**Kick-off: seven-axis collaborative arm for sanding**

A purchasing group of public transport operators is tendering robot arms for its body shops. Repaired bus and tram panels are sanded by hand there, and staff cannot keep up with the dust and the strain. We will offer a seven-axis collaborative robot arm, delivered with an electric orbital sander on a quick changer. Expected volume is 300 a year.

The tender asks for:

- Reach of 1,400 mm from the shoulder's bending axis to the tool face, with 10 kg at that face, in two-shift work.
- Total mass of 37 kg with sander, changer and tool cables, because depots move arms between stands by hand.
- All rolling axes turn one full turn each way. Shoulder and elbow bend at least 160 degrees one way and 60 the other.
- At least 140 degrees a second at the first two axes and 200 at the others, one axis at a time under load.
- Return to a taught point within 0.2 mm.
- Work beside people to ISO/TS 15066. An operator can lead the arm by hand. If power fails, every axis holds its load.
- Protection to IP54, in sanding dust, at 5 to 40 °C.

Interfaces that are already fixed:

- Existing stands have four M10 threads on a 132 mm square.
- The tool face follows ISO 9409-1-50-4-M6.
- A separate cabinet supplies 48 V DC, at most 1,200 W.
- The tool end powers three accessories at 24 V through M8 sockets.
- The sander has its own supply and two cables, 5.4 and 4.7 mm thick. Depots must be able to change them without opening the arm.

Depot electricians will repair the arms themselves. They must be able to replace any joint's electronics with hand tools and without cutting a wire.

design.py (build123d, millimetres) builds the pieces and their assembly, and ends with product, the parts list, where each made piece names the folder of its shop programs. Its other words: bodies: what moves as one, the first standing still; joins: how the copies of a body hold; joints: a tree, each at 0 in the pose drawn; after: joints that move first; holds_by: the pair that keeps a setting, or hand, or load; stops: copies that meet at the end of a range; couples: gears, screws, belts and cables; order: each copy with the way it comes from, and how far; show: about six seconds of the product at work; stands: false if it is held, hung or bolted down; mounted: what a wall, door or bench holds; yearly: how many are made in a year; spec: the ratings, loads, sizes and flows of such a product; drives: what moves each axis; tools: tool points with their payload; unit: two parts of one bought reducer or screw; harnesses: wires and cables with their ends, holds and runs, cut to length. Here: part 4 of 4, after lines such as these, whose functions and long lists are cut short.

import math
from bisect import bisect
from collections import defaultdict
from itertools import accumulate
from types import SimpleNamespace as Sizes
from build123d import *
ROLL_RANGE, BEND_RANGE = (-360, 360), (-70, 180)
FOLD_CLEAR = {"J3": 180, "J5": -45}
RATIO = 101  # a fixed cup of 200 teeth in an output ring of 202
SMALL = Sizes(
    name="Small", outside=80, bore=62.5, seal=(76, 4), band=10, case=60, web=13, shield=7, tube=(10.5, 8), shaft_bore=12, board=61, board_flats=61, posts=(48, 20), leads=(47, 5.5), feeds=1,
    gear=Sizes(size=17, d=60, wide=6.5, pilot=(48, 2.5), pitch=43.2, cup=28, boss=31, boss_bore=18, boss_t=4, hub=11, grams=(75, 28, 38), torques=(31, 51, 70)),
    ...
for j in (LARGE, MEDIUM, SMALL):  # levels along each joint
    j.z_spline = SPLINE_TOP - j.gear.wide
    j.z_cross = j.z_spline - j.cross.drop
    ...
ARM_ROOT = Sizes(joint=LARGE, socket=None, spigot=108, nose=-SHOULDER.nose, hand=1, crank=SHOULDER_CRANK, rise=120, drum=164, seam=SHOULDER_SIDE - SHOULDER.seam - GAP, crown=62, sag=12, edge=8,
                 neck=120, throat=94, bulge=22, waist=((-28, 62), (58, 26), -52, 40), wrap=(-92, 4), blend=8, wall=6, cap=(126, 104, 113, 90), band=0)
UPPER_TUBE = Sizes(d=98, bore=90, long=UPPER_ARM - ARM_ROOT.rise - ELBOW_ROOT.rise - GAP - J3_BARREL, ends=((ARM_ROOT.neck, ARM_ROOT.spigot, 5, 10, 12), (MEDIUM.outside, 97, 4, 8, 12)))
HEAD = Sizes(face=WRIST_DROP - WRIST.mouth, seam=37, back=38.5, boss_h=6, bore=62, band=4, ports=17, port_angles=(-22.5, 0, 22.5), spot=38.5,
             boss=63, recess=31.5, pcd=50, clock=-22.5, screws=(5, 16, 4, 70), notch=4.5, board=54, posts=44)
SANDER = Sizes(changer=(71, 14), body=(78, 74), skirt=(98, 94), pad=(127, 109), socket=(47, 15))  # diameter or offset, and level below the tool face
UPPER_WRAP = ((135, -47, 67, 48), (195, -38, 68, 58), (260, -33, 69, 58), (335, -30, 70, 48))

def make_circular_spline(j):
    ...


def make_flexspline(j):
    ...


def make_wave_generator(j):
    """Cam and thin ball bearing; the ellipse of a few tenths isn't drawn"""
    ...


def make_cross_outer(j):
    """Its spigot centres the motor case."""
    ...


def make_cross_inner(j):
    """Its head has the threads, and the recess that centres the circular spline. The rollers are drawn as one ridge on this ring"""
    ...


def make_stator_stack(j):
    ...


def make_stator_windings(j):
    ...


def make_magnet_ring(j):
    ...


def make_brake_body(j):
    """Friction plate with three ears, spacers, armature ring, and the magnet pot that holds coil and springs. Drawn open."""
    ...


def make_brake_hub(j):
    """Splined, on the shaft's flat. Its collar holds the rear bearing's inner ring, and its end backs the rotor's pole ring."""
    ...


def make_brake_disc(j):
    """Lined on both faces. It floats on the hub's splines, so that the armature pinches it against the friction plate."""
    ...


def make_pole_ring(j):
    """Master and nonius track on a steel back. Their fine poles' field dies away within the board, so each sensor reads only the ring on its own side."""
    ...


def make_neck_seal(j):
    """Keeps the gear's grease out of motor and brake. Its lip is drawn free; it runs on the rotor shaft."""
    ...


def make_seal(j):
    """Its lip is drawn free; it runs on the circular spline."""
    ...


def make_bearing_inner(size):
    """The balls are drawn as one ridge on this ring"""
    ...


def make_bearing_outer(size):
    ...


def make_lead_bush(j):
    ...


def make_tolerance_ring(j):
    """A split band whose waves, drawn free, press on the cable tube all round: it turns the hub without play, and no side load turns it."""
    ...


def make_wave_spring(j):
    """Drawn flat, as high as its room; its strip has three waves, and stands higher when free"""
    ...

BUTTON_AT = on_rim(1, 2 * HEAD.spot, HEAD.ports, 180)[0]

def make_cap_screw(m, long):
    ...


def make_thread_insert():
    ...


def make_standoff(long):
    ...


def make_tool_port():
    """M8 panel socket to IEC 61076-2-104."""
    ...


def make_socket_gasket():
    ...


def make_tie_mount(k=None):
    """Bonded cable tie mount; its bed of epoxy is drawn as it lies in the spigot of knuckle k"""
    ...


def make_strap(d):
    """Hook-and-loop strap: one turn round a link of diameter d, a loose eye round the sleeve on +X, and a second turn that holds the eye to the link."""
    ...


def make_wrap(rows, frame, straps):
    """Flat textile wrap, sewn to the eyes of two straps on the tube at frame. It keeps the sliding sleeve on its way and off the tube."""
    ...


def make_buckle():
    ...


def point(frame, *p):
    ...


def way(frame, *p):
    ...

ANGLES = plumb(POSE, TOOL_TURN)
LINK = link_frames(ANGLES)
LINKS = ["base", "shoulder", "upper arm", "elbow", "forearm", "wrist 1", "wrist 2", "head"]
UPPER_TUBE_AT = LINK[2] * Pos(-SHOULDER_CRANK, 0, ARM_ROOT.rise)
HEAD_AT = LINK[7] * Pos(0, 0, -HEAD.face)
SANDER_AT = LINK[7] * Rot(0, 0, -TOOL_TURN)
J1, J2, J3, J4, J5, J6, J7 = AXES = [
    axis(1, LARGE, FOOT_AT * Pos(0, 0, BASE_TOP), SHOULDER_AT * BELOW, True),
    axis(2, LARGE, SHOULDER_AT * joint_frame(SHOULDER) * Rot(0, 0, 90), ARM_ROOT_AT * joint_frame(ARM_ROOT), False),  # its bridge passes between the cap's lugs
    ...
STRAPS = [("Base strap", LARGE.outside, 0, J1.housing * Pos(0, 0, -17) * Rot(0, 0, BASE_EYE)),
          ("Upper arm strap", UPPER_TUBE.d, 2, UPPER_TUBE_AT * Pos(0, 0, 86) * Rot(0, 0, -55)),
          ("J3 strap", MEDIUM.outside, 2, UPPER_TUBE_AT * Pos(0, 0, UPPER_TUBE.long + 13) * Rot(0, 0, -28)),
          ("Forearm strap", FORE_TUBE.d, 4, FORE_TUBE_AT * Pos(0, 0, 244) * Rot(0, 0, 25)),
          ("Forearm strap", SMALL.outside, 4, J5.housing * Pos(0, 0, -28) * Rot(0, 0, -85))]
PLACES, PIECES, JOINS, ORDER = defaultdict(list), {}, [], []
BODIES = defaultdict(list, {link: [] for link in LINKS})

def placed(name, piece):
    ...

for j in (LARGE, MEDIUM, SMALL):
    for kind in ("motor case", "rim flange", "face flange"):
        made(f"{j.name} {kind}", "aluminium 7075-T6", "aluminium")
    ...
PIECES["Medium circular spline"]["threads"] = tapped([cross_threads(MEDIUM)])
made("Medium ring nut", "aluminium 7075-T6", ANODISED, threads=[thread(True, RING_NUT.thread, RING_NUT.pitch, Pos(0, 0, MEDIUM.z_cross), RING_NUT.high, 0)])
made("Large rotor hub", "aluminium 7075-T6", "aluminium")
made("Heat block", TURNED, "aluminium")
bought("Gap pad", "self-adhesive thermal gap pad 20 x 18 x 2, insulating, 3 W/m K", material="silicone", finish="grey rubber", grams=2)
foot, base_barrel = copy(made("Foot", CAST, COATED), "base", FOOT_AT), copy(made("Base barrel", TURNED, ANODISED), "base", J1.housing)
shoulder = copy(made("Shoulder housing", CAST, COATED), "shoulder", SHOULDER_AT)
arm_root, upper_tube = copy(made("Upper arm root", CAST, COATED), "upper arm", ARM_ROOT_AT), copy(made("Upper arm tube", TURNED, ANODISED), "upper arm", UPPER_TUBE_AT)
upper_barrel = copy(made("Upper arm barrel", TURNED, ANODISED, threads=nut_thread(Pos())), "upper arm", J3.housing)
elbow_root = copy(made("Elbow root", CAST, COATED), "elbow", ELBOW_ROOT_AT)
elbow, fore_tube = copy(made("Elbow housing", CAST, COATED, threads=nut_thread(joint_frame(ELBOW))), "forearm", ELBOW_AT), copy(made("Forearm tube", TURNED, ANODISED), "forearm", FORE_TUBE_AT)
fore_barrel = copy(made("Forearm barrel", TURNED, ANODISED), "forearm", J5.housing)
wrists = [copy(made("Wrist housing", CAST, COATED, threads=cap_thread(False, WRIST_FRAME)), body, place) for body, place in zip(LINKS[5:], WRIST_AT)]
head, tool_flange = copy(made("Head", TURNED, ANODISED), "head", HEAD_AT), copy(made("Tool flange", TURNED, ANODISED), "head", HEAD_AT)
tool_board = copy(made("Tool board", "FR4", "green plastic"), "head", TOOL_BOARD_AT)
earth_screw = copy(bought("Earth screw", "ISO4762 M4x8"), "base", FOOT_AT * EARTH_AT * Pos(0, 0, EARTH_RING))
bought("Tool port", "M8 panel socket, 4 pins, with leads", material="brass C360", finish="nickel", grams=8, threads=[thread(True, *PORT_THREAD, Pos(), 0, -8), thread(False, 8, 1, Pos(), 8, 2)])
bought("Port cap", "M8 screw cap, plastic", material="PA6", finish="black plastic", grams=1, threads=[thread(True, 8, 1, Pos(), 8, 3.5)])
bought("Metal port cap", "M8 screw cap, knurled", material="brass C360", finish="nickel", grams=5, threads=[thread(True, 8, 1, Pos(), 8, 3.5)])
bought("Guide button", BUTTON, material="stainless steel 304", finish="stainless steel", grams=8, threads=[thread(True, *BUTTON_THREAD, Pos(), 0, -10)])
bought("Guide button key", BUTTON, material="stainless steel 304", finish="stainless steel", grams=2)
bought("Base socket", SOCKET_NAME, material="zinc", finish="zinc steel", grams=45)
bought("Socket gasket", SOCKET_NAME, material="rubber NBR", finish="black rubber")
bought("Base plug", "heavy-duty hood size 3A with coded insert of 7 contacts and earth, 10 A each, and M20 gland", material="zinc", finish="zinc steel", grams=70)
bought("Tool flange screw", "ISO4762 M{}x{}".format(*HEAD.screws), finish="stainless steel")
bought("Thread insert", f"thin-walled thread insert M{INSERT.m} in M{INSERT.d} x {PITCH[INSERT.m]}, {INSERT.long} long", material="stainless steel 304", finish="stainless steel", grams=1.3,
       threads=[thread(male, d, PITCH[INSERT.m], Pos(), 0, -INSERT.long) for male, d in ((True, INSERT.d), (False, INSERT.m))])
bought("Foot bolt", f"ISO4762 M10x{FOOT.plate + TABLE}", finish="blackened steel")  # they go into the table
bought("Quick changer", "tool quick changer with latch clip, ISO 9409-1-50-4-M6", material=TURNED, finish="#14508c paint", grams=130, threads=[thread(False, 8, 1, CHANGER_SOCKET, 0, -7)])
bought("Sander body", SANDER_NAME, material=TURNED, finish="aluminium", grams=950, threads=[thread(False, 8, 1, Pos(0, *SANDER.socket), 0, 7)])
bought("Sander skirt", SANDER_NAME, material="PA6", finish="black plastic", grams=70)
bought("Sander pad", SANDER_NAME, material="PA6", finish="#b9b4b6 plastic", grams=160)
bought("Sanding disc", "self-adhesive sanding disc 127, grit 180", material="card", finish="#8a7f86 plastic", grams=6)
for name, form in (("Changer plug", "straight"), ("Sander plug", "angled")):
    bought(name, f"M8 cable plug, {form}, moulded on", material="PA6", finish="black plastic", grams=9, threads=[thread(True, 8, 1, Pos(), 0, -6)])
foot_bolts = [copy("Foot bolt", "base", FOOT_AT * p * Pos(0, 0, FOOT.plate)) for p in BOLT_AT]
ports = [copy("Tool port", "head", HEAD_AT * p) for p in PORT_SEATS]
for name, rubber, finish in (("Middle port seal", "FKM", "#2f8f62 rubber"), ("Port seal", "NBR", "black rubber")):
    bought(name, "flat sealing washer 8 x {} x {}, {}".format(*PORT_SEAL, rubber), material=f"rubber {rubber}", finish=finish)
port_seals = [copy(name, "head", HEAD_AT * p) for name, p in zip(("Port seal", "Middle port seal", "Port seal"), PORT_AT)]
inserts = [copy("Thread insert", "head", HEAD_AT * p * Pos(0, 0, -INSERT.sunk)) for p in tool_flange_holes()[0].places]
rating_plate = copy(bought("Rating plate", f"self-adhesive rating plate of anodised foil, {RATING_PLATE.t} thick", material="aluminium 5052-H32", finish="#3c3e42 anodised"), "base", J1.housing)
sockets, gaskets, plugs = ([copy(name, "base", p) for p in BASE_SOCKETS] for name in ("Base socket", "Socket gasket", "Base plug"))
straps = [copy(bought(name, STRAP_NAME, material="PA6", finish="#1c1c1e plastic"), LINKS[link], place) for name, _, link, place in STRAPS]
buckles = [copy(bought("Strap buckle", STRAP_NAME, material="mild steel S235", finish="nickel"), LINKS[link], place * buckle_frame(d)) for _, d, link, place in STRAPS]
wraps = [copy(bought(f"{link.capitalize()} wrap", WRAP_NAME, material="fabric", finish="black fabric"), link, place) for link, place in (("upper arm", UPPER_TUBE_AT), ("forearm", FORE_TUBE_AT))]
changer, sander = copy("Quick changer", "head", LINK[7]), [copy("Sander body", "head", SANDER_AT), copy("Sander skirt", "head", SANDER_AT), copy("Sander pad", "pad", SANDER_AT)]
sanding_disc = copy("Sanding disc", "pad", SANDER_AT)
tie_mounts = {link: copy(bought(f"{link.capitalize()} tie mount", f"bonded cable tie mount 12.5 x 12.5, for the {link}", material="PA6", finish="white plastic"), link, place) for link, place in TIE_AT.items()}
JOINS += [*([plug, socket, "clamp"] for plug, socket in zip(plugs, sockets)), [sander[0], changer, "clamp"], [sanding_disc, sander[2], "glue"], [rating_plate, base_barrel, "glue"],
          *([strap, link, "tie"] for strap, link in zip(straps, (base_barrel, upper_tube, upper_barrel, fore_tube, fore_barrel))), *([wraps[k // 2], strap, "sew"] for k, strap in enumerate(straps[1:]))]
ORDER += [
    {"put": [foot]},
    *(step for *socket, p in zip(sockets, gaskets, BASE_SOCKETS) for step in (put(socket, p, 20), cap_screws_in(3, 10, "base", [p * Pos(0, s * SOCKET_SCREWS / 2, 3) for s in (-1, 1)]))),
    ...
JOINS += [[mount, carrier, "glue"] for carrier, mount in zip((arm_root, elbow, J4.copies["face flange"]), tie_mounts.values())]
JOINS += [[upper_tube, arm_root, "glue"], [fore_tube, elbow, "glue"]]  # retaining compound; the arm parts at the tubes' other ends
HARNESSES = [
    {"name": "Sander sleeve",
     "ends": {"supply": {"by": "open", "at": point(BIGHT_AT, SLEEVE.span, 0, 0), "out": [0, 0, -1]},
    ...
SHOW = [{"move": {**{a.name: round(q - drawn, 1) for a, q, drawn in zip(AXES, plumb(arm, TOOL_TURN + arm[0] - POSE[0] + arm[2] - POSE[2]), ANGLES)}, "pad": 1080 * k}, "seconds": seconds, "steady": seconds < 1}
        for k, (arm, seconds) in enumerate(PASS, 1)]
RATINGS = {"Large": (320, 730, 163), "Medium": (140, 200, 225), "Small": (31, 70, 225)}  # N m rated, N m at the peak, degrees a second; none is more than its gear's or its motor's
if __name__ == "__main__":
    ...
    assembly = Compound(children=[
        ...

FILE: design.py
        *placed("Small brake body", make_brake_body(SMALL)),  # Small brake body
        *placed("Small brake disc", make_brake_disc(SMALL)),  # Small brake disc
        *placed("Small brake hub", make_brake_hub(SMALL)),  # Small brake hub
        *placed("Small circular spline", make_circular_spline(SMALL)),  # Small circular spline
        *placed("Small encoder bearing inner ring", make_bearing_inner(SMALL.tail)),  # Small encoder bearing inner ring
        *placed("Small encoder bearing outer ring", make_bearing_outer(SMALL.tail)),  # Small encoder bearing outer ring
        *placed("Small flexspline", make_flexspline(SMALL)),  # Small flexspline
        *placed("Small lead bush", make_lead_bush(SMALL)),  # Small lead bush
        *placed("Small lip seal", make_seal(SMALL)),  # Small lip seal
        *placed("Small magnet ring", make_magnet_ring(SMALL)),  # Small magnet ring
        *placed("Small neck seal", make_neck_seal(SMALL)),  # Small neck seal
        *placed("Small output bearing inner ring", make_cross_inner(SMALL)),  # Small output bearing inner ring
        *placed("Small output bearing outer ring", make_cross_outer(SMALL)),  # Small output bearing outer ring
        *placed("Small pole ring", make_pole_ring(SMALL)),  # Small pole ring
        *placed("Small stator stack", make_stator_stack(SMALL)),  # Small stator stack
        *placed("Small stator windings", make_stator_windings(SMALL)),  # Small stator windings
        *placed("Small tolerance ring", make_tolerance_ring(SMALL)),  # Small tolerance ring
        *placed("Small wave generator", make_wave_generator(SMALL)),  # Small wave generator
        *placed("Small wave spring", make_wave_spring(SMALL)),  # Small wave spring
        *placed("Socket gasket", make_socket_gasket()),  # Socket gasket
        *placed("Standoff M3x5", make_standoff(5)),  # Standoff M3x5
        *placed("Standoff M3x7", make_standoff(7)),  # Standoff M3x7
        *placed("Standoff M3x17", make_standoff(17)),  # Standoff M3x17
        *placed("Standoff M3x20", make_standoff(20)),  # Standoff M3x20
        *placed("Standoff M3x25", make_standoff(25)),  # Standoff M3x25
        *placed("Strap buckle", make_buckle()),  # Strap buckle
        *placed("Thread insert", make_thread_insert()),  # Thread insert
        *placed("Tool flange screw", make_cap_screw(*HEAD.screws[:2])),  # Tool flange screw
        *placed("Tool port", make_tool_port()),  # Tool port
        *placed("Upper arm strap", make_strap(UPPER_TUBE.d)),  # Upper arm strap
        *placed("Upper arm tie mount", make_tie_mount(ARM_ROOT)),  # Upper arm tie mount
        *placed("Upper arm wrap", make_wrap(UPPER_WRAP, UPPER_TUBE_AT, STRAPS[1:3])),  # Upper arm wrap
    ])

product = {
    "name": "Seven-axis collaborative robot arm with orbital sander",
    "yearly": 300,
    "pieces": PIECES,
    "bodies": dict(BODIES),
    "joins": JOINS,
    "joints": [
        *({"name": a.name, "type": "hinge", "on": LINKS[a.n - 1], "moves": LINKS[a.n], "at": point(a.housing, 0, 0, a.size.z_cross), "axis": way(a.housing, 0, 0, 1),
           "range": [round(end - ANGLES[a.n - 1], 1) for end in (BEND_RANGE if a in (J2, J4) else ROLL_RANGE)], **({"after": FOLD_CLEAR} if a is J4 else {})} for a in AXES),
        *({"name": a.rotor, "type": "hinge", "on": a.fixed, "moves": a.rotor, "at": point(a.housing, 0, 0, a.size.z_shield), "axis": way(a.housing, 0, 0, 1)} for a in AXES),
        {"name": "pad", "type": "hinge", "on": "head", "moves": "pad", "at": point(SANDER_AT, 0, 0, SANDER.body[1]), "axis": way(SANDER_AT, 0, 0, 1)},  # it also orbits by 5 mm
        # A spring inside the button brings its key back
        {"name": "button", "type": "slide", "on": "head", "moves": "button", "at": point(HEAD_AT * BUTTON_AT, 0, 0, 0), "axis": way(HEAD_AT * BUTTON_AT, 0, 0, -1), "range": [0, 1], "holds_by": "hand"}],
    "stops": [{"joint": "button", "at": 1, "between": ["Guide button key-1", "Guide button-1"]}],
    "couples": [{"follows": a.rotor, "drive": a.name, "ratio": a.sense * RATIO, "between": [a.copies["wave generator"], a.copies["circular spline"]], "unit": True} for a in AXES],
    "drives": [*({"joint": a.name, "by": [a.copies["stator stack"], a.copies["magnet ring"]], **dict(zip(("rated", "peak", "speed"), RATINGS[a.size.name])), "brake": True} for a in AXES),
               {"joint": "pad", "by": [sander[0], sander[2]], "rated": 0.14, "peak": 0.3, "speed": 60000}],
    "tools": [{"on": tool_flange, "at": point(LINK[7], 0, 0, 0), "payload_kg": 10}],
    "harnesses": HARNESSES,
    "order": ORDER,
    "show": SHOW,
    "stands": False,
    "mounted": [foot, *foot_bolts],
    "spec": {"grams": 37000, "volts": 48, "watts": 1200, "ip": 54, "mates": [[tool_flange, "PCD 50"]]},
}
